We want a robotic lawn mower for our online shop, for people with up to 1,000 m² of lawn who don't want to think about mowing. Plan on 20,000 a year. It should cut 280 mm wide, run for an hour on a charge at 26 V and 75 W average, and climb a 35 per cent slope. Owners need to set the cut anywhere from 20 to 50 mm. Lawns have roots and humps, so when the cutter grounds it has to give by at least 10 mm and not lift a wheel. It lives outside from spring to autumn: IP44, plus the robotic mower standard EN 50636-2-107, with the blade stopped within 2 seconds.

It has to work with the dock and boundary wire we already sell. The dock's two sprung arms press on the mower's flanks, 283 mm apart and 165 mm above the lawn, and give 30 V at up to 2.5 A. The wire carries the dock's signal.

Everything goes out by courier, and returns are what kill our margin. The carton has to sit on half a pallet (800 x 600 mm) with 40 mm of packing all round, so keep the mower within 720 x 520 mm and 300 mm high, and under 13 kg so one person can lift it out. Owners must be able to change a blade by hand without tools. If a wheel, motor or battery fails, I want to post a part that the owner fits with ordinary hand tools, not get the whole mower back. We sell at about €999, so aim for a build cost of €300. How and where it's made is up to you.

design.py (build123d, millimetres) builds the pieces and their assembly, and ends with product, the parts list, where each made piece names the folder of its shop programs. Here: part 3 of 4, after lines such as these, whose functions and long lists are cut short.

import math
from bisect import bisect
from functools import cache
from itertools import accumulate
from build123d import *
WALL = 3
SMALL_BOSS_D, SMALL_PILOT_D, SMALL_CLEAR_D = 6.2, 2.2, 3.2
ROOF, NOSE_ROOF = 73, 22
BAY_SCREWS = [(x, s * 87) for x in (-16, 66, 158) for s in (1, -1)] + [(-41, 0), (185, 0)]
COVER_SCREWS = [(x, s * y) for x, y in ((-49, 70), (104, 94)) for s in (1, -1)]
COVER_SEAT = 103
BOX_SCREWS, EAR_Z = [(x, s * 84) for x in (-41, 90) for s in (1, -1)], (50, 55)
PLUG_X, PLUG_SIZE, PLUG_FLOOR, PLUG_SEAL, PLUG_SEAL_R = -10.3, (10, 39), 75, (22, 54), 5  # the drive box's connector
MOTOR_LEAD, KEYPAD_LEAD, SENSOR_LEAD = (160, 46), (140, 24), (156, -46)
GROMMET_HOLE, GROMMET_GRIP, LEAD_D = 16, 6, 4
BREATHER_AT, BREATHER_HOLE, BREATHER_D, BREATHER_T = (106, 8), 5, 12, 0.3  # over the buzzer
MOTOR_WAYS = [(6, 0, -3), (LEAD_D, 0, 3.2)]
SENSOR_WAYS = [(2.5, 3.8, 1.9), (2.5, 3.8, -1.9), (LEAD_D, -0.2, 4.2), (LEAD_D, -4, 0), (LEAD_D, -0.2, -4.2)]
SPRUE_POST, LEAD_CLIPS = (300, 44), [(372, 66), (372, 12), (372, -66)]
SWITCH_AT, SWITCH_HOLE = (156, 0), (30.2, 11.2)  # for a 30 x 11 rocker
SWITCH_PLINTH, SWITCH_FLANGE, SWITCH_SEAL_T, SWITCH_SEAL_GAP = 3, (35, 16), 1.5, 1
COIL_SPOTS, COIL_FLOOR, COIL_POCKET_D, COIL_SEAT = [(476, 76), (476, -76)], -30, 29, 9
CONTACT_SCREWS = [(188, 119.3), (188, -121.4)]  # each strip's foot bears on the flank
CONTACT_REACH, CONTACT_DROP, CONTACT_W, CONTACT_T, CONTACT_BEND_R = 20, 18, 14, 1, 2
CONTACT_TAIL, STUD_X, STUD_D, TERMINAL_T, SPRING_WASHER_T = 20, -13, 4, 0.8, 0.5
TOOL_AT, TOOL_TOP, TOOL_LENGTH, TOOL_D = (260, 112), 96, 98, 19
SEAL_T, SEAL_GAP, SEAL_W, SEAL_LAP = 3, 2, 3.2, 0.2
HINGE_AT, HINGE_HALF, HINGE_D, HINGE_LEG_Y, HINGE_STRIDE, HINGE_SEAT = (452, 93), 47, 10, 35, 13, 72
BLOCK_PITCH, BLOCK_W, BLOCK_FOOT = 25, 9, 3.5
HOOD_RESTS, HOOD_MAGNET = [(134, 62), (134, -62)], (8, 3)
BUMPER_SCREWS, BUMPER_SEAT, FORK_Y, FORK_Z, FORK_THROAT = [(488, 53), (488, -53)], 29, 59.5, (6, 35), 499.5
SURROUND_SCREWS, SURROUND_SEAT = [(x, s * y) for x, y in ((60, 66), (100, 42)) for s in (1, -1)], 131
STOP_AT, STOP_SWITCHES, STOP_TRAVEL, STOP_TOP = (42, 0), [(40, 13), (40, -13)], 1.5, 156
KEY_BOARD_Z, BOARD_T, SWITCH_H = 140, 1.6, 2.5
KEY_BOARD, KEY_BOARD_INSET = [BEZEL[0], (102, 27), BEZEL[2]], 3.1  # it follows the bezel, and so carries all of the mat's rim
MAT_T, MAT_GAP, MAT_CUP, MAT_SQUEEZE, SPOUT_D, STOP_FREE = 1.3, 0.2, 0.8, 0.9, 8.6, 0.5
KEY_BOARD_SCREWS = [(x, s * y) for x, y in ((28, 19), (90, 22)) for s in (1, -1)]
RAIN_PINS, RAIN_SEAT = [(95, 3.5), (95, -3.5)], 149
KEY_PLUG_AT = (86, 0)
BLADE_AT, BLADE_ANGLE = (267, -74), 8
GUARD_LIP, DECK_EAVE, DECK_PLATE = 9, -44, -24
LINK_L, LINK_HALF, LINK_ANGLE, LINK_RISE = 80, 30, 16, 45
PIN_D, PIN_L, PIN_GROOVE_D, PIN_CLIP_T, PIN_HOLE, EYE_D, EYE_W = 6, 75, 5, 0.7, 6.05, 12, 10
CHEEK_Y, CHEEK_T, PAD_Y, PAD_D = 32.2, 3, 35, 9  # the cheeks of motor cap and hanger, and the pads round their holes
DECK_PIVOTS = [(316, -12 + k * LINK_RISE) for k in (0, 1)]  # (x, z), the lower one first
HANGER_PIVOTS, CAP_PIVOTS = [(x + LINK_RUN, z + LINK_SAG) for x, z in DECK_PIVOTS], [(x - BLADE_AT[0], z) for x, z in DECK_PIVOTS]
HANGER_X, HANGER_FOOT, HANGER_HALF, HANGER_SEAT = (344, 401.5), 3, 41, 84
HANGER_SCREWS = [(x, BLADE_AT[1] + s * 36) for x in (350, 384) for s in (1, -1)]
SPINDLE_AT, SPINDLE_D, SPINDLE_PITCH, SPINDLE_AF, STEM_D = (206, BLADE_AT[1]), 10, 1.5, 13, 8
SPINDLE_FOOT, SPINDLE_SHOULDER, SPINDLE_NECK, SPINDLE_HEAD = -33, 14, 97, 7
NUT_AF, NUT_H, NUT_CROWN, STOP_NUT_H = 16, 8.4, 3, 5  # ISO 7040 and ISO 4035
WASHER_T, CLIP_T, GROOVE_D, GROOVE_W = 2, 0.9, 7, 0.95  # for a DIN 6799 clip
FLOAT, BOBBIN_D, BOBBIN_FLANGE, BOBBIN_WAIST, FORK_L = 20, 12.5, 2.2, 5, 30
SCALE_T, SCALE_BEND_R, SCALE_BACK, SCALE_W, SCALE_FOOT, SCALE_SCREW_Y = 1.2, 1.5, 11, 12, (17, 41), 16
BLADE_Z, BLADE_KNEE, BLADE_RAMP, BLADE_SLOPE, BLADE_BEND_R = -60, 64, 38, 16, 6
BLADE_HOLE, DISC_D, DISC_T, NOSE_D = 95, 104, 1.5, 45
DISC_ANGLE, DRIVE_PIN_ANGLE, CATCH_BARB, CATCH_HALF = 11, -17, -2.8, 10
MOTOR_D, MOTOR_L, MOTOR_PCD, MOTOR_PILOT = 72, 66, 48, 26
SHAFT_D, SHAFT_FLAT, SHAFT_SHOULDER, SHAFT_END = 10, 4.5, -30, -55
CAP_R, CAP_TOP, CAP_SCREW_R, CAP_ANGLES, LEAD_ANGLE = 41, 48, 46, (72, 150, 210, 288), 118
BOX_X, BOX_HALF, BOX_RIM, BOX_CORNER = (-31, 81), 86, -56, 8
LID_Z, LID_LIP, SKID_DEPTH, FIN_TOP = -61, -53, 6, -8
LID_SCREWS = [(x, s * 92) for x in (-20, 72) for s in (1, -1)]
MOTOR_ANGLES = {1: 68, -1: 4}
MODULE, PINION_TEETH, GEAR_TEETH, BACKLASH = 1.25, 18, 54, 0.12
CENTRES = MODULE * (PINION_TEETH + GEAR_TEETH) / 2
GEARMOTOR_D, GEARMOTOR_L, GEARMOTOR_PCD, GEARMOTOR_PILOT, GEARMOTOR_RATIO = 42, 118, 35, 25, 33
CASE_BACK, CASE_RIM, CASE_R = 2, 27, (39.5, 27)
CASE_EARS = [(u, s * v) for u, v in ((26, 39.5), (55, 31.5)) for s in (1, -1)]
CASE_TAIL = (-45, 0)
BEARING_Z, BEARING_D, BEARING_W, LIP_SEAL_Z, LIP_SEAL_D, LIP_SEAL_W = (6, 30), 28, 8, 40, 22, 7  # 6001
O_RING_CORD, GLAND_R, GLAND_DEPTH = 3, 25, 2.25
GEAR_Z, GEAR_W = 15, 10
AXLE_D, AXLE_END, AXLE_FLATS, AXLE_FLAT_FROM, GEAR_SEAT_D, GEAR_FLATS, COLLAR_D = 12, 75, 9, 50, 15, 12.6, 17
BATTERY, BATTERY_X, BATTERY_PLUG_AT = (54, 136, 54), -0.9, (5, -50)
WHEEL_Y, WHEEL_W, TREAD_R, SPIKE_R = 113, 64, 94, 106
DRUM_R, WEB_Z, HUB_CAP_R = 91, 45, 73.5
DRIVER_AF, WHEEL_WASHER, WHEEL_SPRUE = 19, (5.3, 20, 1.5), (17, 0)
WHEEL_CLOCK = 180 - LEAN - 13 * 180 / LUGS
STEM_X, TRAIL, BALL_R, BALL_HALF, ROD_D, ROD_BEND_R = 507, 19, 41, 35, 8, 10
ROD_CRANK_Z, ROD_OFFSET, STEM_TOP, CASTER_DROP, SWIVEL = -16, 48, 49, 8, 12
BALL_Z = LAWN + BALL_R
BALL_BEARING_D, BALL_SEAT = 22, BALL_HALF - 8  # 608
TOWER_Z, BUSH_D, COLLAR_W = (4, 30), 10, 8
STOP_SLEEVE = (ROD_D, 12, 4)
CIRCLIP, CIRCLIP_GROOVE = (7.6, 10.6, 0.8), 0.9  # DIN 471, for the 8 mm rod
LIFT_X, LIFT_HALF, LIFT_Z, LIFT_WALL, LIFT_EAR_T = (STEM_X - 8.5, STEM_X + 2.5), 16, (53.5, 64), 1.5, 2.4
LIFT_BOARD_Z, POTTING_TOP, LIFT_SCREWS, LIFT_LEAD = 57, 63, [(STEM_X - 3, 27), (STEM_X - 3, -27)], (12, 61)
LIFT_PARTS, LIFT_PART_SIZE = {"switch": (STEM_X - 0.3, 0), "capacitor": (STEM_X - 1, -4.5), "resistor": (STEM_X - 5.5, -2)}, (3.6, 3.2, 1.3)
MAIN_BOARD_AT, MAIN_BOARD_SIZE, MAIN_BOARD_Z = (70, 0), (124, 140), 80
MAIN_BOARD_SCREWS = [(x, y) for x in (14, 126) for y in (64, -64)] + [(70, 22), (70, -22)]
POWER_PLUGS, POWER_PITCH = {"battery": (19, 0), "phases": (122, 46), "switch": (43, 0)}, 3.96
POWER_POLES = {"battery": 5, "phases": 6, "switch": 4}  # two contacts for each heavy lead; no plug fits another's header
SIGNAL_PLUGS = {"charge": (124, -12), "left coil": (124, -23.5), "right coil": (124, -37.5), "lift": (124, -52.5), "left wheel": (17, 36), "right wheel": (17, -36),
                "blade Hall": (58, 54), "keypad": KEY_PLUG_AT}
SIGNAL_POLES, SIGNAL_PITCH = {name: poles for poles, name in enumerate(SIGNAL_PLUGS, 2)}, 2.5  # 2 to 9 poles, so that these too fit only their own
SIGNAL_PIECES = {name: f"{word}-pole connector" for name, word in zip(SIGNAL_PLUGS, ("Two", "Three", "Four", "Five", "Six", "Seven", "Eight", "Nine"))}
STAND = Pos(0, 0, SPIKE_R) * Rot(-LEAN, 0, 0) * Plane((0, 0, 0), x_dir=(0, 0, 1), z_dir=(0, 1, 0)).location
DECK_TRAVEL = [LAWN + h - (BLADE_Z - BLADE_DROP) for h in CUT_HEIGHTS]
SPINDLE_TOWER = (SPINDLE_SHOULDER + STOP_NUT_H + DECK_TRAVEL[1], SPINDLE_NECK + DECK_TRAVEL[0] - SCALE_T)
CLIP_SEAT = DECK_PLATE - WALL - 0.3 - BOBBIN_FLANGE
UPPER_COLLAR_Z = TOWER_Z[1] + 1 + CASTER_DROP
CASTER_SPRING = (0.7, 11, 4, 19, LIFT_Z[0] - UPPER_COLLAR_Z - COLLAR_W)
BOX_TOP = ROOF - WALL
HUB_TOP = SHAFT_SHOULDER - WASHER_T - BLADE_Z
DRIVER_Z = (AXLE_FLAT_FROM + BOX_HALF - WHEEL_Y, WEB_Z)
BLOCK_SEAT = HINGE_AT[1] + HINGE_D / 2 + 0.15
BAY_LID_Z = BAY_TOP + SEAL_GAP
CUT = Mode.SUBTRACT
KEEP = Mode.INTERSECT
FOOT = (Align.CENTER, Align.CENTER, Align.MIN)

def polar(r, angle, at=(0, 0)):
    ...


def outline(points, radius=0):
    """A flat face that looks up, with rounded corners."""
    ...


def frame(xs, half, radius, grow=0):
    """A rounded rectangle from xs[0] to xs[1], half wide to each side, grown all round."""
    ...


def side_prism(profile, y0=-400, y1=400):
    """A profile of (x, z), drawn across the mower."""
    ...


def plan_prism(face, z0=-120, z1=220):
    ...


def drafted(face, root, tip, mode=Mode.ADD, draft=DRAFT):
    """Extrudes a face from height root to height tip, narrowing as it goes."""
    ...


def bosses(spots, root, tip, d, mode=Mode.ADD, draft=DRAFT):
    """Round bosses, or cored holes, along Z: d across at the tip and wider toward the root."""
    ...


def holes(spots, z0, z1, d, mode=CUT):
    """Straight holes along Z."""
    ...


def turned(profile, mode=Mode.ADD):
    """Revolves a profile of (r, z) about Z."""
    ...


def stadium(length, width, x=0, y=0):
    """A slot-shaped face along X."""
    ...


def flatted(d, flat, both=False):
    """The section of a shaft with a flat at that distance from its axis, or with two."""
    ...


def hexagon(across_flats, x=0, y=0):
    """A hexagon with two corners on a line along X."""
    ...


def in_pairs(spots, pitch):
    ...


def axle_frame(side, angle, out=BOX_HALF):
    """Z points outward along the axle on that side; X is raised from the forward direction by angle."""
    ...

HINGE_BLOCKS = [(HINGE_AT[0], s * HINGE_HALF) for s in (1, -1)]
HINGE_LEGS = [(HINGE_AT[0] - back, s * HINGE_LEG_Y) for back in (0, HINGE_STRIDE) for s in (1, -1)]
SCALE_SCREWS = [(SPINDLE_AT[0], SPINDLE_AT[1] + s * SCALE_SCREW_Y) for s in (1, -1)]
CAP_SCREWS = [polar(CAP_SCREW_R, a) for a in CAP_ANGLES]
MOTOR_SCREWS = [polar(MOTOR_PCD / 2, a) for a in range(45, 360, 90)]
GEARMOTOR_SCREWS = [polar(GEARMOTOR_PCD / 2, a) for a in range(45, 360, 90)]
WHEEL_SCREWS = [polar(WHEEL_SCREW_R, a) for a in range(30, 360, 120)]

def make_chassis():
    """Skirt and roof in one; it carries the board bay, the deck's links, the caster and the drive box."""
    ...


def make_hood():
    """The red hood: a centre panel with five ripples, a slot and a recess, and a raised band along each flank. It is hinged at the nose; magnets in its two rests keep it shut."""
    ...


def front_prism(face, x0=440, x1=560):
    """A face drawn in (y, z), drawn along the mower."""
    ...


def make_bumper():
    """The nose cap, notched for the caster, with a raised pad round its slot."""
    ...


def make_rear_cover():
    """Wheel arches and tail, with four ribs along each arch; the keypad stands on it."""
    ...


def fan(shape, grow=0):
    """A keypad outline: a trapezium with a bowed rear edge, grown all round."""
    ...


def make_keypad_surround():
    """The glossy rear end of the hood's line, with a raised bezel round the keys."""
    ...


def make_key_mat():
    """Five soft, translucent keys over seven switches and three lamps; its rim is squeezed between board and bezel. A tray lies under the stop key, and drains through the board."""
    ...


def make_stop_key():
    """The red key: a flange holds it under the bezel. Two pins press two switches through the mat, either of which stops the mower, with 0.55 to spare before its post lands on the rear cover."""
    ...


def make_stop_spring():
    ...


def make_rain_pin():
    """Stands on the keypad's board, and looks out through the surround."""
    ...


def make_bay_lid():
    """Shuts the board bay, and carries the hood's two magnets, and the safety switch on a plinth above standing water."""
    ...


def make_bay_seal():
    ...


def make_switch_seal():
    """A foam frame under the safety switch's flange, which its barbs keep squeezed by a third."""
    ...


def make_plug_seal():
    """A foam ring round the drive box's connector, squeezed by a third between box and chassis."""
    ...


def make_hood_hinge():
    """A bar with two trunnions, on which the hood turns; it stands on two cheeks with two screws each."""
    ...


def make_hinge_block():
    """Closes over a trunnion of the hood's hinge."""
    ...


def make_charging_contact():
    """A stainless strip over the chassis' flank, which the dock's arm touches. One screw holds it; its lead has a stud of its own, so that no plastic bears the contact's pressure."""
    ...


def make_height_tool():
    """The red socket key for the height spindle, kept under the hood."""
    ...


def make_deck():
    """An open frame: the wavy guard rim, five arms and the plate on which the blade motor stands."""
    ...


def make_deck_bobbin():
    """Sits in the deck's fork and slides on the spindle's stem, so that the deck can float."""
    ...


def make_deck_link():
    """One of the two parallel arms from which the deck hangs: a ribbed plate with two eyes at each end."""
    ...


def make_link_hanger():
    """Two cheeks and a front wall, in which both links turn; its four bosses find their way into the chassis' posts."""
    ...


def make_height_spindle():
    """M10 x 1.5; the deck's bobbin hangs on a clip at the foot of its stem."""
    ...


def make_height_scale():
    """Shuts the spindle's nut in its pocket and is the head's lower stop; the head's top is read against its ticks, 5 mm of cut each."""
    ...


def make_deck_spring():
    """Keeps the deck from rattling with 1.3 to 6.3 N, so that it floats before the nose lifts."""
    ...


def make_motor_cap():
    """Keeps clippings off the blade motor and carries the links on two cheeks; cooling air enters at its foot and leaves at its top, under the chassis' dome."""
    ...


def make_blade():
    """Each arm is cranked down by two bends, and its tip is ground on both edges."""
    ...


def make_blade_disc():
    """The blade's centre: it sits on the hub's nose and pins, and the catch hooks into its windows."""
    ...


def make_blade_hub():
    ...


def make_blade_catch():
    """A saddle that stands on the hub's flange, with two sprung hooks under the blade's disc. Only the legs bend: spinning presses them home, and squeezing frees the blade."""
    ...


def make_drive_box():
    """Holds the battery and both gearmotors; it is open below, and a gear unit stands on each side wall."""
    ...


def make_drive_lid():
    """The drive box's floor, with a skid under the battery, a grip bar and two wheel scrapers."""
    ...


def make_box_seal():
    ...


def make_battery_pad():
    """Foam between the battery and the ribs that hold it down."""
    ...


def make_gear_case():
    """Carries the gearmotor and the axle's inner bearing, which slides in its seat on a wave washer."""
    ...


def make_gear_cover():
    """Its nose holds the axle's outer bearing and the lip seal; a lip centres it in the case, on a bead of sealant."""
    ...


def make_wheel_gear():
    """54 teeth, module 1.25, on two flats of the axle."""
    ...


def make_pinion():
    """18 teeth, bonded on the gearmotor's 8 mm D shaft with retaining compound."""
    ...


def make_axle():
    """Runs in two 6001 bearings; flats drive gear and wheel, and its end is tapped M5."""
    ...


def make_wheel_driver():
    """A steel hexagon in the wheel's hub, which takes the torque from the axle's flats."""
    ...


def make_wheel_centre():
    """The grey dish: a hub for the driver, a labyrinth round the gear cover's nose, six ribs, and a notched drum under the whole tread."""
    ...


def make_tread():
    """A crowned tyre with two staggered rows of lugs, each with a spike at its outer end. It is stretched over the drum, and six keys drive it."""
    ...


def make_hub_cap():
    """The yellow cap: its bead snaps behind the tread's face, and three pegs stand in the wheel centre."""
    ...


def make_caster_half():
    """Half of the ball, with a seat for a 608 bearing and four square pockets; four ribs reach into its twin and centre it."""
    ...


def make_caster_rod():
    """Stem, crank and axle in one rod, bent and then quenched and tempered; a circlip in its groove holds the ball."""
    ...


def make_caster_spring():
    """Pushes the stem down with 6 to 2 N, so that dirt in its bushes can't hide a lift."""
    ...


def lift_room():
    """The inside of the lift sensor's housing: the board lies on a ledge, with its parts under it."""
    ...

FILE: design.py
def make_lift_housing():
    """A tub on two ears, with a notch for the lead and a ring under it for the caster's spring."""
    (foot, top), (y, z), seat = LIFT_Z, LIFT_LEAD, CASTER_SPRING[1] + 0.6
    with BuildPart() as housing:
        drafted(frame(LIFT_X, LIFT_HALF, 0.5, 0.6 + LIFT_WALL), foot, top)
        drafted(Rot(0, 0, 90) * stadium(2 * LIFT_SCREWS[0][1] + 8, 8, 0, -LIFT_SCREWS[0][0]), foot, foot + LIFT_EAR_T)
        for tip in (foot + LIFT_WALL, foot - LIFT_WALL):
            bosses([(STEM_X, 0)], foot, tip, seat + 2 * LIFT_WALL)
        holes(LIFT_SCREWS, foot, foot + LIFT_EAR_T, SMALL_CLEAR_D)
        add(lift_room(), mode=CUT)
        add(front_prism(Rot(0, 0, 90) * stadium(12 + LEAD_D, LEAD_D, z + 6, -y), LIFT_X[0] - 4, LIFT_X[0] + 1), mode=CUT)
        bosses([(STEM_X, 0)], foot - LIFT_WALL, foot, seat, CUT, 10)
    return housing.part


def make_lift_potting():
    """It flows round the board and the three parts under it."""
    with BuildPart() as potting:
        add(lift_room())
        add([plan_prism(frame(LIFT_X, LIFT_HALF, 0.5, 2), POTTING_TOP), Pos(0, 0, LIFT_BOARD_Z) * make_lift_board()], mode=CUT)
        with Locations(*[(*spot, LIFT_BOARD_Z - LIFT_PART_SIZE[2]) for spot in LIFT_PARTS.values()]):
            Box(*LIFT_PART_SIZE, align=FOOT, mode=CUT)
    return potting.part


# ---------------------------------------------------------------- boards

def bare_board(face, screws):
    with BuildPart() as board:
        extrude(face, BOARD_T, dir=(0, 0, 1))
        holes(screws, 0, BOARD_T, SMALL_CLEAR_D)
    return board.part


def main_board_outline():
    (x, _), (length, width) = MAIN_BOARD_AT, MAIN_BOARD_SIZE
    return frame((x - length / 2, x + length / 2), width / 2, 0)


def key_board_outline():
    return fan(KEY_BOARD, -KEY_BOARD_INSET)


def lift_board_outline():
    return frame(LIFT_X, LIFT_HALF, 0.5)


def make_main_board():
    """Processor, three motor drivers, stop latch and relays, charge switch, wire receiver, tilt sensor, radio and buzzer."""
    with BuildPart() as board:
        add(bare_board(main_board_outline(), MAIN_BOARD_SCREWS))
        for name, (x, y) in POWER_PLUGS.items():  # for JST VH headers
            holes([(x, y + (k - (POWER_POLES[name] - 1) / 2) * POWER_PITCH) for k in range(POWER_POLES[name])], 0, BOARD_T, 1.7)
    return board.part


def make_keypad_board():
    """Seven keys on a resistor ladder, three lamps, the stop key's two switches, and the rain pins' sockets."""
    with BuildPart() as board:
        add(bare_board(key_board_outline(), KEY_BOARD_SCREWS))
        holes(RAIN_PINS, 0, BOARD_T, 2.1)
        holes([STOP_AT], 0, BOARD_T, SPOUT_D + 0.4)
    return board.part


def make_lift_board():
    """A Hall switch over the magnet on the caster's stem."""
    with BuildPart() as board:
        extrude(lift_board_outline(), BOARD_T, dir=(0, 0, 1))
    return board.part


# ---------------------------------------------------------------- standard parts and bought units

def make_tapping_screw(d, length):
    head, high = 1.9 * d, 0.83 * d
    with BuildPart() as screw:
        turned([(0, -length), (0.1 * d, -length), (d / 2, 0.8 * d - length), (d / 2, 0), (head / 2, 0), (head / 2, 0.58 * high), (0.33 * head, high), (0, high)])
        with Locations(Pos(0, 0, high), Pos(0, 0, high) * Rot(0, 0, 90)):
            Box(d, 0.22 * d, high, mode=CUT)
    return screw.part


def make_button_screw(d, length):
    with BuildPart() as screw:
        turned([(0, -length), (0.38 * d, -length), (d / 2, 0.12 * d - length), (d / 2, 0), (0.95 * d, 0), (0.95 * d, 0.08 * d), (0.86 * d, 0.22 * d), (0.39 * d, 0.55 * d), (0, 0.55 * d)])
        with BuildSketch(Plane.XY.offset(0.55 * d)):
            RegularPolygon(0.3 * d, 6, major_radius=False)
        extrude(amount=-0.3 * d, mode=CUT)
    return screw.part


def make_set_screw():
    with BuildPart() as screw:
        turned([(0, -4), (1.55, -4), (2, -3.5), (2, 0), (0, 0)])
        with BuildSketch():
            RegularPolygon(1, 6, major_radius=False)
        extrude(amount=-1.5, mode=CUT)
    return screw.part


def make_ring(bore, outside, high):
    """A washer, an insert, a bearing ring, or a coil spring at its fitted length."""
    with BuildPart() as ring:
        turned([(bore / 2, 0), (outside / 2, 0), (outside / 2, high), (bore / 2, high)])
    return ring.part


def make_nut(d, across_flats, high, crown=0):
    """A hexagon nut; a lock nut has a crown over its nylon ring."""
    r, corner = across_flats / 2, across_flats / math.sqrt(3)
    bevel = 0.8 * (corner - r)
    with BuildPart() as nut:
        turned([(d / 2, 0), (r, 0), (corner + 0.1, bevel), (corner + 0.1, high - bevel), (r, high), *[(r - 0.5, high), (0.8 * r, high + crown)] * (crown > 0), (d / 2, high + crown)])
        add(plan_prism(hexagon(across_flats)), mode=KEEP)
    return nut.part


def make_stud():
    """Pressed into a sheet, with its head flush."""
    r = STUD_D / 2
    with BuildPart() as stud:
        turned([(0, 0), (r, 0), (r, 7.5), (r - 0.45, 8), (0, 8)])
    return stud.part


def make_link_pin():
    """Z = 0 is the underside of its head; its groove lies just beyond the far pad."""
    r, root, groove = PIN_D / 2, PIN_GROOVE_D / 2, -2 * PAD_Y - 0.1
    with BuildPart() as pin:
        turned([(0, 2), (4.5, 2), (5, 1.5), (5, 0), (r, 0), (r, groove), (root, groove), (root, groove - PIN_CLIP_T - 0.05), (r, groove - PIN_CLIP_T - 0.05), (r, 1 - PIN_L), (r - 0.6, -PIN_L), (0, -PIN_L)])
    return pin.part


def make_wave_washer():
    thick, rise = 0.3, BEARING_Z[0] - CASE_BACK - WALL
    wave = lambda r: Edge.make_spline([(*polar(r, a), (rise * (1 + math.cos(math.radians(3 * a))) - thick) / 2) for a in range(0, 360, 15)], periodic=True)
    with BuildPart() as washer:
        add(Solid.extrude(Face.make_surface_from_curves(wave(10.5), wave(13.5)), (0, 0, thick)))
    return washer.part


def make_clip(groove, outside, thick):
    with BuildPart() as clip:
        add(make_ring(groove, outside, thick))
        with Locations((outside / 2, 0, 0)):
            Box(outside, 0.85 * groove, 3, mode=CUT)
    return clip.part


def make_o_ring():
    with BuildPart() as ring:
        Torus((GEARMOTOR_D + O_RING_CORD) / 2, O_RING_CORD / 2)
    return ring.part


def make_lip_seal():
    r, lip = LIP_SEAL_D / 2 + 0.13, AXLE_D / 2 - 0.15
    with BuildPart() as seal:
        turned([(r, 0), (r, LIP_SEAL_W), (lip + 0.2, LIP_SEAL_W), (lip + 0.6, 4), (lip, 2), (lip + 0.8, 0.8), (lip + 1.8, 0.8), (lip + 1.8, 5), (r - 1.4, 5), (r - 1.4, 0)])
    return seal.part


def make_grommet(ways):
    """Its tip swells again under the hole, and holds it in."""
    r = GROMMET_HOLE / 2 + (0.8 if len(ways) == 1 else 0.6)  # the hole squeezes its wall by 10 to 25 %
    with BuildPart() as grommet:
        turned([(0, 2), (r + 0.7, 2), (r + 1.5, 0), (r, 0), (r, -GROMMET_GRIP - 0.8), (GROMMET_HOLE / 2 - 0.4, -GROMMET_GRIP - 2), (0, -GROMMET_GRIP - 2)])
        for d, x, y in ways:
            holes([(x, y)], -GROMMET_GRIP - 2, 2, d)
    return grommet.part


def make_breather():
    """A self-adhesive membrane, which passes air and the buzzer's sound but no water."""
    with BuildPart() as breather:
        Cylinder(BREATHER_D / 2, BREATHER_T, align=FOOT)
    return breather.part


def make_bush():
    with BuildPart() as bush:
        turned([(ROD_D / 2 + 0.1, 1), (7.5, 1), (7.5, 0), (BUSH_D / 2 + 0.02, 0), (BUSH_D / 2 + 0.02, -8.5), (BUSH_D / 2 - 0.3, -9), (ROD_D / 2 + 0.1, -9)])
    return bush.part


def make_collar():
    with BuildPart() as collar:
        add(make_ring(ROD_D + 0.02, 16, COLLAR_W))
        with Locations(Pos(0, 0, COLLAR_W / 2) * Rot(0, 90, 0)):
            Cylinder(2, 9, align=FOOT, mode=CUT)
    return collar.part


def make_circlip():
    """Pliers spread it by its two eyes; it bears only on the bearing's inner ring."""
    groove, outside, thick = CIRCLIP
    eyes = [polar(5, a) for a in (22, -22)]
    with BuildPart() as clip:
        add(make_ring(groove, outside, thick))
        holes(eyes, 0, thick, 2.3, Mode.ADD)
        holes(eyes, 0, thick, 1.2)
        with Locations((outside / 2, 0, 0)):
            Box(outside, 1.2, 3, mode=CUT)
    return clip.part


def make_magnet(d, high):
    with BuildPart() as magnet:
        Cylinder(d / 2, high, align=FOOT)
    return magnet.part


def make_gearmotor():
    """Planetary gearbox, brushed motor and Hall encoder; Z = 0 is its mounting face."""
    r = GEARMOTOR_D / 2
    with BuildPart() as motor:
        turned([(4.05, 2), (GEARMOTOR_PILOT / 2 - 0.4, 2), (GEARMOTOR_PILOT / 2, 1.6), (GEARMOTOR_PILOT / 2, 0), (r, 0), (r, -39), (r - 1, -39), (r - 1, -41), (r - 0.1, -41), (r - 0.1, -100),
                (r - 2, -102), (r - 2, 2 - GEARMOTOR_L), (r - 4, -GEARMOTOR_L), (0, -GEARMOTOR_L), (0, -16), (4.05, -16)])
        holes(GEARMOTOR_SCREWS, -9, 0, 4)
    return motor.part


def make_gearmotor_shaft():
    with BuildPart() as shaft:
        flat_from = GEAR_Z - 0.5 - CASE_BACK
        holes([(0, 0)], -16, flat_from, 8, Mode.ADD)
        add(plan_prism(flatted(8, 3), flat_from, flat_from + GEAR_W + 1))
    return shaft.part


def make_blade_motor():
    """Housing, stator and Hall sensors of the brushless motor, face down on Z = 0."""
    r = MOTOR_D / 2
    with BuildPart() as motor:
        turned([(6.05, -2.5), (MOTOR_PILOT / 2 - 0.4, -2.5), (MOTOR_PILOT / 2, -2.1), (MOTOR_PILOT / 2, 0), (r, 0), (r, 12), (r - 1, 12), (r - 1, MOTOR_L - 12), (r, MOTOR_L - 12), (r, MOTOR_L - 3),
                (r - 3, MOTOR_L), (0, MOTOR_L), (0, MOTOR_L - 3), (6.05, MOTOR_L - 3), (6.05, MOTOR_L - 13), (18.5, MOTOR_L - 13), (18.5, 13), (6.05, 13)])
        holes(MOTOR_SCREWS, 0, 9, 4)
    return motor.part


def make_blade_rotor():
    shoulder, end = SHAFT_SHOULDER - DECK_PLATE, SHAFT_END - DECK_PLATE
    with BuildPart() as rotor:
        turned([(0, shoulder), (6, shoulder), (6, 14), (18, 14), (18, MOTOR_L - 14), (6, MOTOR_L - 14), (6, MOTOR_L - 3), (0, MOTOR_L - 3)])
        add(plan_prism(flatted(SHAFT_D, SHAFT_FLAT), end, shoulder))
        holes([(0, 0)], end, end + 14, 5)
    return rotor.part


def make_battery():
    """Eight 26650 cells in two rows of 2 x 2, with their protection board, in a shrink sleeve."""
    with BuildPart() as pack:
        with BuildSketch(Plane.XZ):
            with Locations((0, BATTERY[2] / 2)):
                RectangleRounded(BATTERY[0], BATTERY[2], 13)
        extrude(amount=BATTERY[1] / 2, both=True)
    return pack.part


def make_safety_switch():
    with BuildPart() as switch:
        for size, spots, z0, z1 in (((0.8, 6.3), (-5, 5), -26, -17), ((30, 11), (0,), -17, 0), (SWITCH_FLANGE, (0,), 0, 2)):
            with Locations(*[(x, 0, z0) for x in spots]):
                Box(*size, z1 - z0, align=FOOT)
        add([side_prism([(s * 15, -WALL), (s * 15.7, -WALL), (s * 15, -12)], -3, 3) for s in (1, -1)])
        add(side_prism([(-12, 2), (12, 2), (12, 6), (0, 3.6), (-12, 3)], -5, 5))
    return switch.part

def make_panel_connector(socket):
    """One half of the blind-mating pair, which snaps into a wall at Z = 0 to -WALL; +Z points at its mate, whose wall is PLUG_FLOOR - BOX_TOP away."""
    (width, length), gap = PLUG_SIZE, PLUG_FLOOR - BOX_TOP
    with BuildPart() as half:
        add(plan_prism(frame((-width / 2, width / 2), length / 2, 0.6), -12, 0))
        Box(width + 2.4, length + 4, 2, align=FOOT)
        add([front_prism(outline([(s * length / 2, -WALL), (s * (length / 2 + 0.8), -WALL), (s * length / 2, -10)]), -3, 3) for s in (1, -1)])
        if socket:
            with Locations((0, 0, -7)):
                Box(width - 2, length - 2, 9, align=FOOT, mode=CUT)
        else:
            drafted(frame((1.1 - width / 2, width / 2 - 1.1), length / 2 - 1.1, 0.6), 2, gap + 7, draft=2)
    return half.part


def make_ring_terminal():
    """Its barrel points along -X."""
    with BuildPart() as terminal:
        Cylinder(4, TERMINAL_T, align=FOOT)
        add(plan_prism(frame((-9, 0), 2, 0.5), 0, TERMINAL_T))
        with Locations(Pos(-6, 0, 2.2) * Rot(0, -90, 0)):
            Cylinder(2, 9, align=FOOT)
        holes([(0, 0)], 0, TERMINAL_T, 4.3)
    return terminal.part


def make_wire_coil():
    with BuildPart() as coil:
        turned([(3.5, 0), (9, 0), (9, 2), (8, 2), (8, 24), (9, 24), (9, 26), (3.5, 26), (3.5, COIL_SEAT + 2), (1.6, COIL_SEAT + 2), (1.6, COIL_SEAT), (3.5, COIL_SEAT)])
    return coil.part


def make_connector(poles, pitch, depth, high):
    """A board header with its keyed, latching plug; its row of poles lies along Y."""
    with BuildPart() as connector:
        Box(depth, poles * pitch + 2.4 * (pitch < 3), 0.7 * high, align=FOOT)
        Box(depth - 1.4, poles * pitch - 0.2, high, align=FOOT)
        with Locations((depth / 2, 0, 0.3 * high)):
            Box(1.6, pitch + 1, 0.6 * high, align=FOOT)
    return connector.part


def on_mower(x=0, y=0, z=0, turn=0, flip=False):
    """A place in the mower's frame: turned about Z, and upside down if flipped."""
    return STAND * Pos(x, y, z) * Rot(0, 0, turn) * Rot(180 * flip, 0, 0)


def at(x, y, z):
    return [round(v, 3) for v in (STAND * Pos(x, y, z)).position]


def way(x, y, z):
    return [round(v, 6) for v in (STAND * Pos(Vector(x, y, z).normalized())).position - STAND.position]


if __name__ == "__main__":
    screw_16, screw_13, screw_19 = (make_tapping_screw(4.2, length) for length in (16, 13, 19))
    small_screw, long_small_screw = make_tapping_screw(2.9, 9.5), make_tapping_screw(2.9, 13)
    screw_m4, screw_m5, motor_washer, wide_washer = make_button_screw(4, 10), make_button_screw(5, 12), make_ring(4.3, 12, 1), make_ring(5.3, 15, 1.2)
    gear_case, gear_cover, gearmotor, gearmotor_shaft, o_ring = make_gear_case(), make_gear_cover(), make_gearmotor(), make_gearmotor_shaft(), make_o_ring()
    pinion, wheel_gear, axle, lip_seal = make_pinion(), make_wheel_gear(), make_axle(), make_lip_seal()
    wheel_centre, driver, tread, hub_cap, wheel_washer, wave_washer = make_wheel_centre(), make_wheel_driver(), make_tread(), make_hub_cap(), make_ring(*WHEEL_WASHER), make_wave_washer()
    axle_outer, axle_inner, ball_outer, ball_inner = make_ring(17.12, BEARING_D, BEARING_W), make_ring(AXLE_D, 17.1, BEARING_W), make_ring(12.52, BALL_BEARING_D, 7), make_ring(ROD_D, 12.5, 7)
    link, link_pin, pin_clip, hinge_block = make_deck_link(), make_link_pin(), make_clip(PIN_GROOVE_D, 11, PIN_CLIP_T), make_hinge_block()
    contact, stud, terminal, spring_washer, stud_nut = make_charging_contact(), make_stud(), make_ring_terminal(), make_ring(4.3, 9, SPRING_WASHER_T), make_nut(STUD_D, 7, 3.2)
    caster_half, bush, collar, set_screw = make_caster_half(), make_bush(), make_collar(), make_set_screw()
    spindle_washer, coil, rain_pin, pin_sleeve, hood_magnet = make_ring(8.4, 24, WASHER_T), make_wire_coil(), make_rain_pin(), make_ring(2.7, 6, 5), make_magnet(*HOOD_MAGNET)
    power_plug = {name: make_connector(poles, POWER_PITCH, 8.5, 16) for name, poles in POWER_POLES.items()}
    signal_plug = {name: make_connector(poles, SIGNAL_PITCH, 5.8, 10) for name, poles in SIGNAL_POLES.items()}

    SIDES = (1, -1)  # left, right
    units = [STAND * axle_frame(s, MOTOR_ANGLES[s]) for s in SIDES]
    axles = [STAND * axle_frame(s, WHEEL_CLOCK) for s in SIDES]
    wheels = [STAND * axle_frame(s, WHEEL_CLOCK, WHEEL_Y) for s in SIDES]
    motors = [unit * Pos(CENTRES, 0, CASE_BACK) for unit in units]
    mesh = [Rot(0, 0, 180 + 180 / PINION_TEETH + s * (WHEEL_CLOCK - MOTOR_ANGLES[s]) * GEAR_TEETH / PINION_TEETH) for s in SIDES]
    blade_motor = on_mower(*BLADE_AT, DECK_PLATE)
    hub = on_mower(*BLADE_AT, BLADE_Z, DISC_ANGLE)
    stem = on_mower(STEM_X, turn=SWIVEL)
    balls = [stem * Pos(-TRAIL, 0, BALL_Z) * axle_frame(s, 0, 0) * Rot(0, 0, 45 - 45 * s) for s in SIDES]
    collars = [on_mower(STEM_X, 0, z, 180) for z in (TOWER_Z[0] - 1 - COLLAR_W, UPPER_COLLAR_Z)]
    pin_heads = [STAND * Pos(x, BLADE_AT[1], z) * axle_frame(1, 0, PAD_Y) for x, z in HANGER_PIVOTS + DECK_PIVOTS]
    contacts = [on_mower(x, y, ROOF, math.copysign(90, y)) for x, y in CONTACT_SCREWS]
    studs = [place * Pos(STUD_X, 0, CONTACT_T) for place in contacts]
    battery_top = LID_Z + WALL + BATTERY[2]
    main_top, key_top, bay_top = MAIN_BOARD_Z + BOARD_T, KEY_BOARD_Z + BOARD_T, BAY_LID_Z + WALL
    switch_seat, on_board = bay_top + SWITCH_PLINTH + SWITCH_SEAL_GAP, {name: on_mower(*spot, main_top) * signal_plug[name] for name, spot in SIGNAL_PLUGS.items()}
    hub_seat, spring_foot, spring_top = SHAFT_END - 0.5, DECK_PLATE + BOBBIN_FLANGE, SPINDLE_SHOULDER - WASHER_T

    assembly = Compound(children=[
        STAND * make_chassis(),  # Chassis-1
        STAND * make_rear_cover(),  # Rear cover-1
        STAND * make_hood(),  # Hood-1
        STAND * make_bumper(),  # Bumper-1
        STAND * make_keypad_surround(),  # Keypad surround-1
        STAND * make_key_mat(),  # Key mat-1
        STAND * make_stop_key(),  # Stop key-1
        on_mower(*STOP_AT, key_top + MAT_CUP) * make_stop_spring(),  # Stop spring-1
        on_mower(z=KEY_BOARD_Z) * make_keypad_board(),  # Keypad board-1
        *[on_mower(*p, key_top) * small_screw for p in KEY_BOARD_SCREWS],  # Keypad screw
        *[on_mower(*p, key_top) * rain_pin for p in RAIN_PINS],  # Rain pin
        *[on_mower(*p, key_top) * pin_sleeve for p in RAIN_PINS],  # Pin sleeve
        *[on_mower(*p, SURROUND_SEAT - WALL, flip=True) * long_small_screw for p in SURROUND_SCREWS],  # Surround screw
        *[on_mower(*p, COVER_SEAT - WALL, flip=True) * screw_16 for p in COVER_SCREWS],  # Cover screw
        *[on_mower(*p, BUMPER_SEAT + WALL) * screw_16 for p in BUMPER_SCREWS],  # Bumper screw
        on_mower(HINGE_AT[0], 0, HINGE_AT[1]) * make_hood_hinge(),  # Hood hinge-1
        *[on_mower(*p, BLOCK_SEAT, flip=True) * hinge_block for p in HINGE_BLOCKS],  # Hinge block
        *[on_mower(*p, BLOCK_SEAT - BLOCK_FOOT, flip=True) * screw_16 for p in in_pairs(HINGE_BLOCKS, BLOCK_PITCH)],  # Block screw
        *[on_mower(*p, HINGE_SEAT - WALL, flip=True) * screw_16 for p in HINGE_LEGS],  # Hinge screw
        *[on_mower(*p, bay_top + 0.1) * hood_magnet for p in HOOD_RESTS],  # Hood magnet
        *[on_mower(*p, bay_top - 0.1, flip=True) * hood_magnet for p in HOOD_RESTS],  # Lid magnet
        on_mower(z=MAIN_BOARD_Z) * make_main_board(),  # Main board-1
        *[on_mower(*p, main_top) * small_screw for p in MAIN_BOARD_SCREWS],  # Board screw
        *[place * power_plug["battery"] for place in (on_mower(*POWER_PLUGS["battery"], main_top), on_mower(*BATTERY_PLUG_AT, battery_top))],  # Battery connector
        on_mower(*POWER_PLUGS["phases"], main_top) * power_plug["phases"],  # Phase connector-1
        on_mower(*POWER_PLUGS["switch"], main_top) * power_plug["switch"],  # Switch connector-1
        on_board["charge"],  # Two-pole connector-1
        on_board["left coil"],  # Three-pole connector-1
        on_board["right coil"],  # Four-pole connector-1
        on_board["lift"],  # Five-pole connector-1
        on_board["left wheel"],  # Six-pole connector-1
        *[motor * Pos(0, 0, -GEARMOTOR_L) * Rot(180, 0, 0) * signal_plug["left wheel"] for motor in motors],  # Six-pole connector
        on_board["right wheel"],  # Seven-pole connector-1
        on_board["blade Hall"],  # Eight-pole connector-1
        on_board["keypad"],  # Nine-pole connector-1
        on_mower(*KEY_PLUG_AT, KEY_BOARD_Z, flip=True) * signal_plug["keypad"],  # Nine-pole connector-2
        on_mower(z=BAY_LID_Z - SEAL_T) * make_bay_seal(),  # Bay seal-1
        STAND * make_bay_lid(),  # Bay lid-1
        on_mower(*BREATHER_AT, BAY_LID_Z, flip=True) * make_breather(),  # Breather-1
        *[on_mower(*p, bay_top) * screw_19 for p in BAY_SCREWS],  # Bay screw
        on_mower(*SWITCH_AT, switch_seat) * make_safety_switch(),  # Safety switch-1
        on_mower(*SWITCH_AT, bay_top + SWITCH_PLINTH) * make_switch_seal(),  # Switch seal-1
        on_mower(*MOTOR_LEAD, ROOF) * make_grommet(MOTOR_WAYS),  # Motor grommet-1
        on_mower(*KEYPAD_LEAD, bay_top) * make_grommet([(LEAD_D, 0, 0)]),  # Keypad grommet-1
        on_mower(*SENSOR_LEAD, bay_top) * make_grommet(SENSOR_WAYS),  # Sensor grommet-1
        *[place * contact for place in contacts],  # Charging contact
        *[place * Pos(0, 0, CONTACT_T) * screw_13 for place in contacts],  # Contact screw
        *[place * Pos(0, 0, -CONTACT_T) * stud for place in studs],  # Contact stud
        *[place * terminal for place in studs],  # Ring terminal
        *[place * Pos(0, 0, TERMINAL_T) * spring_washer for place in studs],  # Stud washer
        *[place * Pos(0, 0, TERMINAL_T + SPRING_WASHER_T) * stud_nut for place in studs],  # Stud nut
        *[on_mower(*p, COIL_FLOOR + WALL) * coil for p in COIL_SPOTS],  # Wire coil
        *[on_mower(*p, COIL_FLOOR + WALL + COIL_SEAT + 2) * small_screw for p in COIL_SPOTS],  # Coil screw
        on_mower(z=LIFT_BOARD_Z) * make_lift_board(),  # Lift board-1
        STAND * make_lift_housing(),  # Lift housing-1
        STAND * make_lift_potting(),  # Lift potting-1
        *[on_mower(*p, LIFT_Z[0] + LIFT_EAR_T) * small_screw for p in LIFT_SCREWS],  # Lift screw
        on_mower(*TOOL_AT, TOOL_TOP) * make_height_tool(),  # Height tool-1
        on_mower(*SPINDLE_AT) * make_height_spindle(),  # Height spindle-1
        on_mower(*SPINDLE_AT, SPINDLE_TOWER[1], flip=True) * make_nut(SPINDLE_D, NUT_AF, NUT_H, NUT_CROWN),  # Spindle nut-1
        on_mower(*SPINDLE_AT, SPINDLE_TOWER[1]) * make_height_scale(),  # Height scale-1
        *[on_mower(*p, SPINDLE_TOWER[1] + SCALE_T) * small_screw for p in SCALE_SCREWS],  # Scale screw
        on_mower(*SPINDLE_AT, SPINDLE_SHOULDER) * make_nut(SPINDLE_D, NUT_AF, STOP_NUT_H),  # Stop nut-1
        on_mower(*SPINDLE_AT, spring_top) * spindle_washer,  # Spindle washer-1
        on_mower(*SPINDLE_AT, CLIP_SEAT - CLIP_T) * make_clip(GROOVE_D, 2 * GROOVE_D, CLIP_T),  # Spindle clip-1
        on_mower(*SPINDLE_AT, DECK_PLATE) * make_deck_bobbin(),  # Deck bobbin-1
        on_mower(*SPINDLE_AT, spring_foot) * make_deck_spring(),  # Deck spring-1
        STAND * make_deck(),  # Deck-1
        *[on_mower(x, BLADE_AT[1], z) * Rot(0, -LINK_ANGLE, 0) * link for x, z in HANGER_PIVOTS],  # Deck link
        on_mower(0, BLADE_AT[1]) * make_link_hanger(),  # Link hanger-1
        *[on_mower(*p, HANGER_SEAT + WALL) * screw_16 for p in HANGER_SCREWS],  # Hanger screw
        *[place * link_pin for place in pin_heads],  # Link pin
        *[place * Pos(0, 0, -2 * PAD_Y - 0.1 - PIN_CLIP_T) * Rot(0, 0, 180) * pin_clip for place in pin_heads],  # Pin clip
        blade_motor * make_blade_motor(),  # Blade motor-1
        blade_motor * Rot(0, 0, DISC_ANGLE) * make_blade_rotor(),  # Blade rotor-1
        *[blade_motor * Pos(*p, -WALL - 1) * motor_washer for p in MOTOR_SCREWS],  # Motor washer
        *[blade_motor * Pos(*p, -WALL - 1) * Rot(180, 0, 0) * screw_m4 for p in MOTOR_SCREWS],  # Motor screw
        on_mower(*BLADE_AT) * make_motor_cap(),  # Motor cap-1
        *[blade_motor * Pos(*p, -WALL) * Rot(180, 0, 0) * screw_16 for p in CAP_SCREWS],  # Cap screw
        hub * Pos(0, 0, HUB_TOP) * make_ring(10.5, 20, WASHER_T),  # Slinger-1
        hub * make_blade_catch(),  # Blade catch-1
        hub * make_blade_hub(),  # Blade hub-1
        on_mower(*BLADE_AT, hub_seat, flip=True) * wide_washer,  # Hub washer-1
        on_mower(*BLADE_AT, hub_seat - 1.2, flip=True) * screw_m5,  # Hub screw-1
        hub * Pos(0, 0, -DISC_T) * make_blade_disc(),  # Blade disc-1
        on_mower(*BLADE_AT, BLADE_Z, BLADE_ANGLE) * make_blade(),  # Blade-1
        STAND * make_drive_box(),  # Drive box-1
        *[on_mower(*p, EAR_Z[0], flip=True) * screw_16 for p in BOX_SCREWS],  # Box screw
        on_mower(PLUG_X, 0, BOX_TOP) * make_panel_connector(socket=False),  # Drive plug-1
        on_mower(PLUG_X, 0, PLUG_FLOOR, flip=True) * make_panel_connector(socket=True),  # Drive socket-1
        on_mower(z=BOX_TOP) * make_plug_seal(),  # Plug seal-1
        STAND * make_drive_lid(),  # Drive lid-1
        on_mower(z=LID_Z + WALL) * make_box_seal(),  # Box seal-1
        *[on_mower(*p, LID_Z, flip=True) * screw_19 for p in LID_SCREWS],  # Lid screw
        on_mower(BATTERY_X, 0, LID_Z + WALL) * make_battery(),  # Battery-1
        on_mower(BATTERY_X - 12, 0, battery_top) * make_battery_pad(),  # Battery pad-1
        *[unit * gear_case for unit in units],  # Gear case
        *[unit * gear_cover for unit in units],  # Gear cover
        *[unit * Pos(*p, CASE_RIM + WALL) * screw_19 for unit in units for p in CASE_EARS],  # Gear screw
        *[unit * Pos(*CASE_TAIL, CASE_RIM + WALL) * screw_16 for unit in units],  # Case screw
        *[motor * gearmotor for motor in motors],  # Gearmotor
        *[motor * turn * gearmotor_shaft for motor, turn in zip(motors, mesh)],  # Gearmotor shaft
        *[motor * turn * Pos(0, 0, GEAR_Z - 0.5 - CASE_BACK) * pinion for motor, turn in zip(motors, mesh)],  # Pinion
        *[motor * Pos(*p, WALL) * motor_washer for motor in motors for p in GEARMOTOR_SCREWS],  # Gearmotor washer
        *[motor * Pos(*p, WALL + 1) * screw_m4 for motor in motors for p in GEARMOTOR_SCREWS],  # Gearmotor screw
        *[motor * Pos(0, 0, -GLAND_DEPTH / 2) * o_ring for motor in motors],  # Motor O-ring
        *[unit * Pos(0, 0, z) * axle_outer for unit in units for z in BEARING_Z],  # Axle bearing outer ring
        *[place * Pos(0, 0, z) * axle_inner for place in axles for z in BEARING_Z],  # Axle bearing inner ring
        *[unit * Pos(0, 0, CASE_BACK + WALL) * wave_washer for unit in units],  # Wave washer
        *[unit * Pos(0, 0, LIP_SEAL_Z) * lip_seal for unit in units],  # Lip seal
        *[place * axle for place in axles],  # Axle
        *[place * Pos(0, 0, GEAR_Z) * wheel_gear for place in axles],  # Wheel gear
        *[wheel * wheel_centre for wheel in wheels],  # Wheel centre
        *[wheel * Pos(0, 0, DRIVER_Z[0]) * driver for wheel in wheels],  # Wheel driver
        *[wheel * tread for wheel in wheels],  # Tread
        *[wheel * Pos(*p, WEB_Z) * Rot(180, 0, 0) * screw_13 for wheel in wheels for p in WHEEL_SCREWS],  # Tread screw
        *[wheel * Pos(0, 0, WEB_Z + WALL) * wheel_washer for wheel in wheels],  # Wheel washer
        *[wheel * Pos(0, 0, WEB_Z + WALL + WHEEL_WASHER[2]) * screw_m5 for wheel in wheels],  # Wheel screw
        *[wheel * hub_cap for wheel in wheels],  # Hub cap
        stem * make_caster_rod(),  # Caster rod-1
        *[on_mower(STEM_X, 0, z, flip=z == TOWER_Z[0]) * bush for z in TOWER_Z],  # Stem bush
        *[place * collar for place in collars],  # Stem collar
        *[place * Pos(ROD_D / 2 + 4, 0, COLLAR_W / 2) * Rot(0, 90, 0) * set_screw for place in collars],  # Collar screw
        on_mower(STEM_X, 0, STEM_TOP) * make_magnet(6, 3),  # Lift magnet-1
        on_mower(STEM_X, 0, UPPER_COLLAR_Z + COLLAR_W) * make_caster_spring(),  # Caster spring-1
        *[ball * caster_half for ball in balls],  # Caster half
        *[ball * Pos(0, 0, BALL_SEAT) * ball_outer for ball in balls],  # Caster bearing outer ring
        *[ball * Pos(0, 0, BALL_SEAT) * ball_inner for ball in balls],  # Caster bearing inner ring
        balls[0] * Pos(0, 0, BALL_HALF - 1) * make_circlip(),  # Circlip-1
        balls[1] * Pos(0, 0, BALL_HALF - 1) * make_ring(*STOP_SLEEVE),  # Stop sleeve-1
    ])

    def copies(piece, *numbers):
        """Names of copies: those numbered, or a run from the first to the second."""
        return [f"{piece}-{n}" for n in range(numbers[0], numbers[-1] + 1)]

    def put(names, direction=None, travel=40):
        step = {"put": [names] if isinstance(names, str) else names}
        return step | {"from": way(*direction), "travel": travel} if direction else step

    def group(name, *steps):
        return {"group": name, "steps": list(steps)}

    def cable(d, colour, *points):
        """Each point: body, place and heading, in the mower's frame."""
        return {"d": d, "finish": f"{colour} rubber", "through": [[body, at(*place), way(*heading)] for body, place, heading in points]}

    def made(material, finish):
        return {"material": material, "finish": finish}

    def tapped(d, pitch, spots, z0, z1):
        return [{"male": False, "d": d, "pitch": pitch, "from": [x, y, z0], "to": [x, y, z1]} for x, y in spots]

    UP, DOWN, AHEAD, BACK, LEFT, RIGHT = (0, 0, 1), (0, 0, -1), (1, 0, 0), (-1, 0, 0), (0, 1, 0), (0, -1, 0)
    BALL_LEFT, BALL_RIGHT = (*polar(1, SWIVEL + 90), 0), (*polar(1, SWIVEL - 90), 0)
    BLACK, GLOSS, GREY, RED, YELLOW = "#1d1d1f plastic", "#0c0c0d plastic", "#4b5058 plastic", "#e0261f plastic", "#e6c419 plastic"
    GEARMOTOR = f"geared DC motor {GEARMOTOR_D} mm, 24 V 20 W, {GEARMOTOR_RATIO}:1, 1.2 N m at 120 rpm, with Hall encoder"
    BLADE_MOTOR = "brushless motor 72 mm, 24 V 200 W, 0.6 N m at 3300 rpm, with Hall sensors and thermistor"
    SCREW_16, SCREW_13, SCREW_19, SMALL_SCREW = ({"bought": f"TAPPING {size}", "finish": "stainless steel"} for size in ("4.2x16", "4.2x13", "4.2x19", "2.9x9.5"))
    SPINDLE_TURNS = [360 * travel / SPINDLE_PITCH for travel in DECK_TRAVEL]
    NAMES = ("left", "right")
    HEADERS = ["Battery connector-1", "Phase connector-1", "Switch connector-1"] + [f"{piece}-1" for piece in SIGNAL_PIECES.values()]
    POLES = (("red", 1), ("black", -1))
    motor_end = GEARMOTOR_L + 10 - BOX_HALF - CASE_BACK
    motor_axes = [polar(CENTRES, MOTOR_ANGLES[s]) for s in SIDES]

    MADE = {
        "Chassis": made("PP-GF30", BLACK), "Rear cover": made("PP", BLACK), "Hood": made("ASA", RED), "Bumper": made("PP", "#2b2b2d plastic"),
        "Keypad surround": made("PC", GLOSS), "Key mat": made("silicone", "#565c66 rubber"), "Stop key": made("ASA", RED), "Stop spring": made("stainless steel 304", "stainless steel"),
        "Rain pin": made("brass C260", "chrome"), "Hood hinge": made("PA6-GF30", BLACK), "Hinge block": made("acetal (POM)", BLACK),
        "Bay lid": made("ASA", BLACK), "Bay seal": made("foam", "black rubber"), "Charging contact": made("stainless steel 304", "stainless steel"),
        "Main board": made("FR4", "green"), "Keypad board": made("FR4", "green"), "Lift board": made("FR4", "green"), "Lift housing": made("ASA", BLACK),
        "Switch seal": made("foam", "black rubber"), "Height scale": made("stainless steel 304", "stainless steel"), "Caster spring": made("stainless steel 304", "stainless steel"),
        "Height tool": made("PA6-GF30", "#b3201b plastic"), "Deck spring": made("stainless steel 304", "stainless steel"),
        "Height spindle": made("stainless steel 304", "stainless steel") | {"threads": [{"male": True, "d": SPINDLE_D, "pitch": SPINDLE_PITCH, "from": [0, 0, SPINDLE_SHOULDER], "to": [0, 0, SPINDLE_NECK]}]},
        "Deck": made("PP-GF30", "#333234 plastic"), "Deck link": made("PA6-GF30", BLACK), "Link hanger": made("PA6-GF30", BLACK), "Motor cap": made("PP-GF30", BLACK),
        "Deck bobbin": made("acetal (POM)", BLACK),
        "Blade catch": made("acetal (POM)", "#c9c9c4 plastic"), "Blade hub": made("aluminium A380", "#26241f paint"),
        "Blade disc": made("steel DC01", "zinc steel"), "Blade": made("steel C45", "zinc steel"),
        "Drive box": made("PP-GF30", BLACK), "Drive lid": made("PP-GF30", BLACK), "Box seal": made("foam", "black rubber"), "Battery pad": made("foam", "black rubber"),
        "Plug seal": made("foam", "black rubber"),
        "Gear case": made("PA6-GF30", BLACK), "Gear cover": made("PA6-GF30", BLACK), "Pinion": made("sintered steel", "steel"), "Wheel gear": made("sintered steel", "steel"),
        "Axle": made("stainless steel 303", "stainless steel"), "Wheel driver": made("sintered stainless steel", "stainless steel"),
        "Wheel centre": made("PP-GF30", GREY), "Tread": made("TPU", BLACK), "Hub cap": made("ASA", YELLOW),
        "Caster rod": made("steel 42CrMo4", "zinc steel"), "Caster half": made("PA6", "#161616 plastic"),
    }
    BOUGHT = {
        **{f"{use} screw": SCREW_16 for use in ("Cover", "Bumper", "Block", "Hinge", "Hanger", "Cap", "Box", "Case")},
        **{f"{use} screw": SCREW_19 for use in ("Bay", "Lid", "Gear")}, **{f"{use} screw": SCREW_13 for use in ("Contact", "Tread")},
        **{f"{use} screw": SMALL_SCREW for use in ("Keypad", "Board", "Lift", "Coil", "Scale")}, "Surround screw": {"bought": "TAPPING 2.9x13", "finish": "stainless steel"},
        **{f"{use} screw": {"bought": "ISO7380 M4x10", "finish": "stainless steel"} for use in ("Motor", "Gearmotor")},
        **{f"{use} screw": {"bought": "ISO7380 M5x12", "finish": "stainless steel"} for use in ("Hub", "Wheel")}, "Collar screw": {"bought": "ISO4026 M4x4", "finish": "stainless steel"},
        "Hub washer": {"bought": "wide washer DIN 9021 M5, A2", "material": "stainless steel 304", "finish": "blackened steel"},
        "Wheel washer": {"bought": "mudguard washer 5.3 x 20 x 1.5, A2", "material": "stainless steel 304", "finish": "stainless steel"},
        "Wave washer": {"bought": "wave spring washer 21 x 27 x 0.3 for a 6001 bearing, 60 N", "material": "spring steel", "finish": "blackened steel", "flexible": True},
        "Link pin": {"bought": "grooved clevis pin 6 x 75, A2", "material": "stainless steel 304", "finish": "stainless steel"}, "Pin clip": {"bought": "DIN6799 5", "finish": "stainless steel"},
        "Contact stud": {"bought": "STUD M4x8", "finish": "stainless steel"}, "Stud washer": {"bought": "DIN137 M4", "finish": "stainless steel"},
        "Stud nut": {"bought": "ISO4032 M4", "finish": "stainless steel"},
        "Lift potting": {"bought": "two-part polyurethane potting resin, 3 ml", "material": "resin", "finish": "black plastic"},
        "Stop sleeve": {"bought": "crimp stop sleeve 8 x 12 x 4, A2", "material": "stainless steel 304", "finish": "stainless steel"},
        **{f"{use} washer": {"bought": "wide washer DIN 9021 M4, A2", "material": "stainless steel 304", "finish": "stainless steel"} for use in ("Motor", "Gearmotor")},
        "Slinger": {"bought": "ISO7089 M10", "finish": "stainless steel"},
        "Spindle washer": {"bought": "wide washer DIN 9021 M8, A2", "material": "stainless steel 304", "finish": "stainless steel"},
        "Spindle nut": {"bought": "ISO7040 M10", "finish": "brass"}, "Stop nut": {"bought": "ISO4035 M10", "finish": "stainless steel"}, "Spindle clip": {"bought": "DIN6799 7", "finish": "stainless steel"},
        **{f"{use} bearing {ring} ring": {"bought": f"sealed ball bearing {size}-2RS", "material": "bearing steel 100Cr6", "finish": "steel", "grams": grams}
           for use, size, weights in (("Axle", 6001, (15, 7)), ("Caster", 608, (8, 4))) for ring, grams in zip(("outer", "inner"), weights)},
        "Motor O-ring": {"bought": "ORING 42x3"}, "Lift magnet": {"bought": "MAGNET 6x3"}, "Hood magnet": {"bought": "MAGNET 8x3"}, "Lid magnet": {"bought": "MAGNET 8x3"},
        "Pin sleeve": {"bought": "silicone sleeve 2.7 x 6 x 5", "material": "silicone", "finish": "black rubber"},
        "Breather": {"bought": "self-adhesive acoustic vent 12 mm, membrane on a polyester carrier, IP67", "material": "PET", "finish": "white plastic"},
        "Ring terminal": {"bought": "crimp ring terminal M4, tinned", "material": "copper", "finish": "zinc steel"},
        "Lip seal": {"bought": "shaft seal 12 x 22 x 7, NBR", "material": "rubber NBR", "finish": "black rubber"},
        **{f"{use} grommet": {"bought": f"split sealing grommet for a 16 mm hole, {ways}-way, EPDM", "material": "rubber EPDM", "finish": "black rubber"}
           for use, ways in (("Motor", len(MOTOR_WAYS)), ("Keypad", 1), ("Sensor", len(SENSOR_WAYS)))},
        "Stem bush": {"bought": "flanged plain bush 8.2 x 10 x 10", "material": "acetal (POM)", "finish": "#55585c plastic"},
        "Stem collar": {"bought": "shaft collar DIN 705 A 8, A2", "material": "stainless steel 304", "finish": "stainless steel",
                        "threads": [{"male": False, "d": 4, "pitch": 0.7, "from": [8, 0, COLLAR_W / 2], "to": [ROD_D / 2, 0, COLLAR_W / 2]}]},
        "Circlip": {"bought": "circlip DIN 471 8 x 0.8, stainless", "material": "stainless spring steel", "finish": "stainless steel"},
        "Gearmotor": {"bought": GEARMOTOR, "material": "steel", "finish": "zinc steel", "grams": 640, "threads": tapped(4, 0.7, GEARMOTOR_SCREWS, 0, -9)},
        "Gearmotor shaft": {"bought": GEARMOTOR, "material": "steel", "finish": "steel", "grams": 20},
        "Blade motor": {"bought": BLADE_MOTOR, "material": "aluminium", "finish": "aluminium", "grams": 950, "threads": tapped(4, 0.7, MOTOR_SCREWS, 0, 9)},
        "Blade rotor": {"bought": BLADE_MOTOR, "material": "steel", "finish": "steel", "grams": 340, "threads": tapped(5, 0.8, [(0, 0)], SHAFT_END - DECK_PLATE, SHAFT_END - DECK_PLATE + 14)},
        "Battery": {"bought": "LiFePO4 battery pack 8S 26650, 26 V 3.8 Ah, with protection board and thermistor", "material": "PVC", "finish": "#2458a8 plastic", "grams": 900},

        "Safety switch": {"bought": "rocker switch 30 x 11, 30 V 20 A, snap-in, sealed", "material": "PA6", "finish": RED, "grams": 9},
        "Wire coil": {"bought": "ferrite pick-up coil 100 mH on a bobbin, 18 x 26", "material": "PA6", "finish": "copper", "grams": 18},
        **{f"{use} connector": {"bought": f"JST VH header with plug, {POWER_POLES[name]} poles, two contacts a lead, 20 A", "material": "PA6", "finish": "white plastic", "grams": 3}
           for use, name in (("Battery", "battery"), ("Phase", "phases"), ("Switch", "switch"))},
        **{f"Drive {half}": {"bought": f"blind-mate panel {half}, 18 poles at 4.2 mm, two contacts a battery lead, 18 A", "material": "PA6", "finish": "white plastic", "grams": 9} for half in ("plug", "socket")},
        **{piece: {"bought": f"JST XH header with plug, {SIGNAL_POLES[name]} poles, 3 A", "material": "PA6", "finish": "white plastic", "grams": 1} for name, piece in SIGNAL_PIECES.items()},
    }

    def gear_unit(n, out):
        """One gear unit, built up from its case outward. Both bearings are pressed on the axle by their inner rings; the seal goes on last."""
        inner, outer, back = 2 * n - 1, 2 * n, tuple(-v for v in out)
        rings = lambda k: [f"Axle bearing outer ring-{k}", f"Axle bearing inner ring-{k}"]
        return group(f"gear unit {n}", put(f"Gear case-{n}"), put([f"Gearmotor-{n}", f"Gearmotor shaft-{n}"], back), put(f"Six-pole connector-{1 + n}", back, 10),
                     *[put(copies(f"Gearmotor {piece}", 4 * n - 3, 4 * n), out) for piece in ("washer", "screw")], put(f"Wave washer-{n}", out), put(f"Pinion-{n}", out),
                     group(f"axle {n}", put(f"Axle-{n}"), put(f"Wheel gear-{n}", back), put(rings(inner), back), put(rings(outer), out, 60)), put(f"@axle {n}", out),
                     put(f"Gear cover-{n}", out, 60), put(f"Case screw-{n}", out), put(f"Lip seal-{n}", out), put(f"Motor O-ring-{n}", back, 140))

    def wheel_steps(n, out):
        back = tuple(-v for v in out)
        return [group(f"wheel {n}", put(f"Wheel centre-{n}"), put(f"Wheel driver-{n}", back, 50), put(f"Tread-{n}", out, 70), put(copies("Tread screw", 3 * n - 2, 3 * n), back, 60)),
                put(f"@wheel {n}", out, 90), put(f"Wheel washer-{n}", out), put(f"Wheel screw-{n}", out), put(f"Hub cap-{n}", out)]

    def pivot(spot):
        return at(spot[0], BLADE_AT[1], spot[1])

    def pinned(first, last):
        return [put(copies("Link pin", first, last), LEFT, 80), put(copies("Pin clip", first, last), AHEAD, 12)]

    def plug(name):
        return "frame", (*SIGNAL_PLUGS[name], main_top + 10), DOWN

    def to_plug(y):
        return "frame", (PLUG_X, y, BOX_TOP - 12), UP

    def from_socket(y):
        return "frame", (PLUG_X, y, PLUG_FLOOR + 12), UP

    def clipped(n):
        return [("frame", (LEAD_CLIPS[n][0] + dx, LEAD_CLIPS[n][1], ROOF + 3), BACK) for dx in (16, -8)]

    def into_bay(n):
        """Over the bay's front wall and down through the lid's grommet."""
        _, dx, dy = SENSOR_WAYS[n]
        x, y = SENSOR_LEAD[0] + dx, SENSOR_LEAD[1] + dy
        return [("frame", (x + 44, y + 1.5 * dy, ROOF + 28), (-1, 0, 2)), ("frame", (x + 14, y + dy, bay_top + 16 + dx), BACK), ("frame", (x, y, bay_top + 3), DOWN), ("frame", (x, y, bay_top - 8), DOWN)]

    def to_small_plug(name):
        x, y = SIGNAL_PLUGS[name]
        return [("frame", (x + 21, (y + SENSOR_LEAD[1]) / 2, main_top + 13), BACK), ("frame", (x + 9, y, main_top + 20), BACK), plug(name)]

    def battery_lead(s):
        """About 200 mm long, and laid in a loop over the pack, which is plugged in and unplugged outside the box."""
        return [("frame", (BATTERY_PLUG_AT[0], BATTERY_PLUG_AT[1] + 6 * s, battery_top + 16), UP), ("frame", (-2 + 3.2 * s, -32, 17 - s), (-0.2, 1, -0.3)), ("frame", (-2 + 3.2 * s, 8, 6), LEFT),
                ("frame", (-13, 23 + 3.2 * s, 5), BACK), ("frame", (-22, 6, 9 - 3.2 * s), RIGHT), ("frame", (-22, -16, 12 - 3.2 * s), (0, -1, 0.2)), ("frame", (-21, -28 - 3.2 * s, 24), UP),
                ("frame", (-16, 2 * s - 12, 37 + 2.5 * -s), (0.3, 1, 0.4)), to_plug(4 * s)]

    def from_blade_motor(n):
        """Out of the motor's side, over the deck, and in a slack loop up to the bay's floor."""
        heading, shift = (*polar(1, LEAD_ANGLE), 0), -MOTOR_WAYS[n][2]
        start, across = polar(MOTOR_D / 2, LEAD_ANGLE, BLADE_AT), polar(shift, LEAD_ANGLE + 90)
        return [("deck", (start[0] + across[0] + k * heading[0], start[1] + across[1] + k * heading[1], DECK_PLATE + 7), heading) for k in (0, 45)] + [
            ("frame", (MOTOR_LEAD[0] + 22, MOTOR_LEAD[1] + 22 - shift, 20), (-1, 0, 1)), *[("frame", (MOTOR_LEAD[0], MOTOR_LEAD[1] - shift, z), UP) for z in (ROOF - 14, ROOF + 8)]]

    product = {
        "name": "Robotic lawn mower",
        "yearly": 20000,
        "pieces": {name: {"folder": name.lower().replace(" ", "_")} | piece for name, piece in MADE.items()} | BOUGHT,
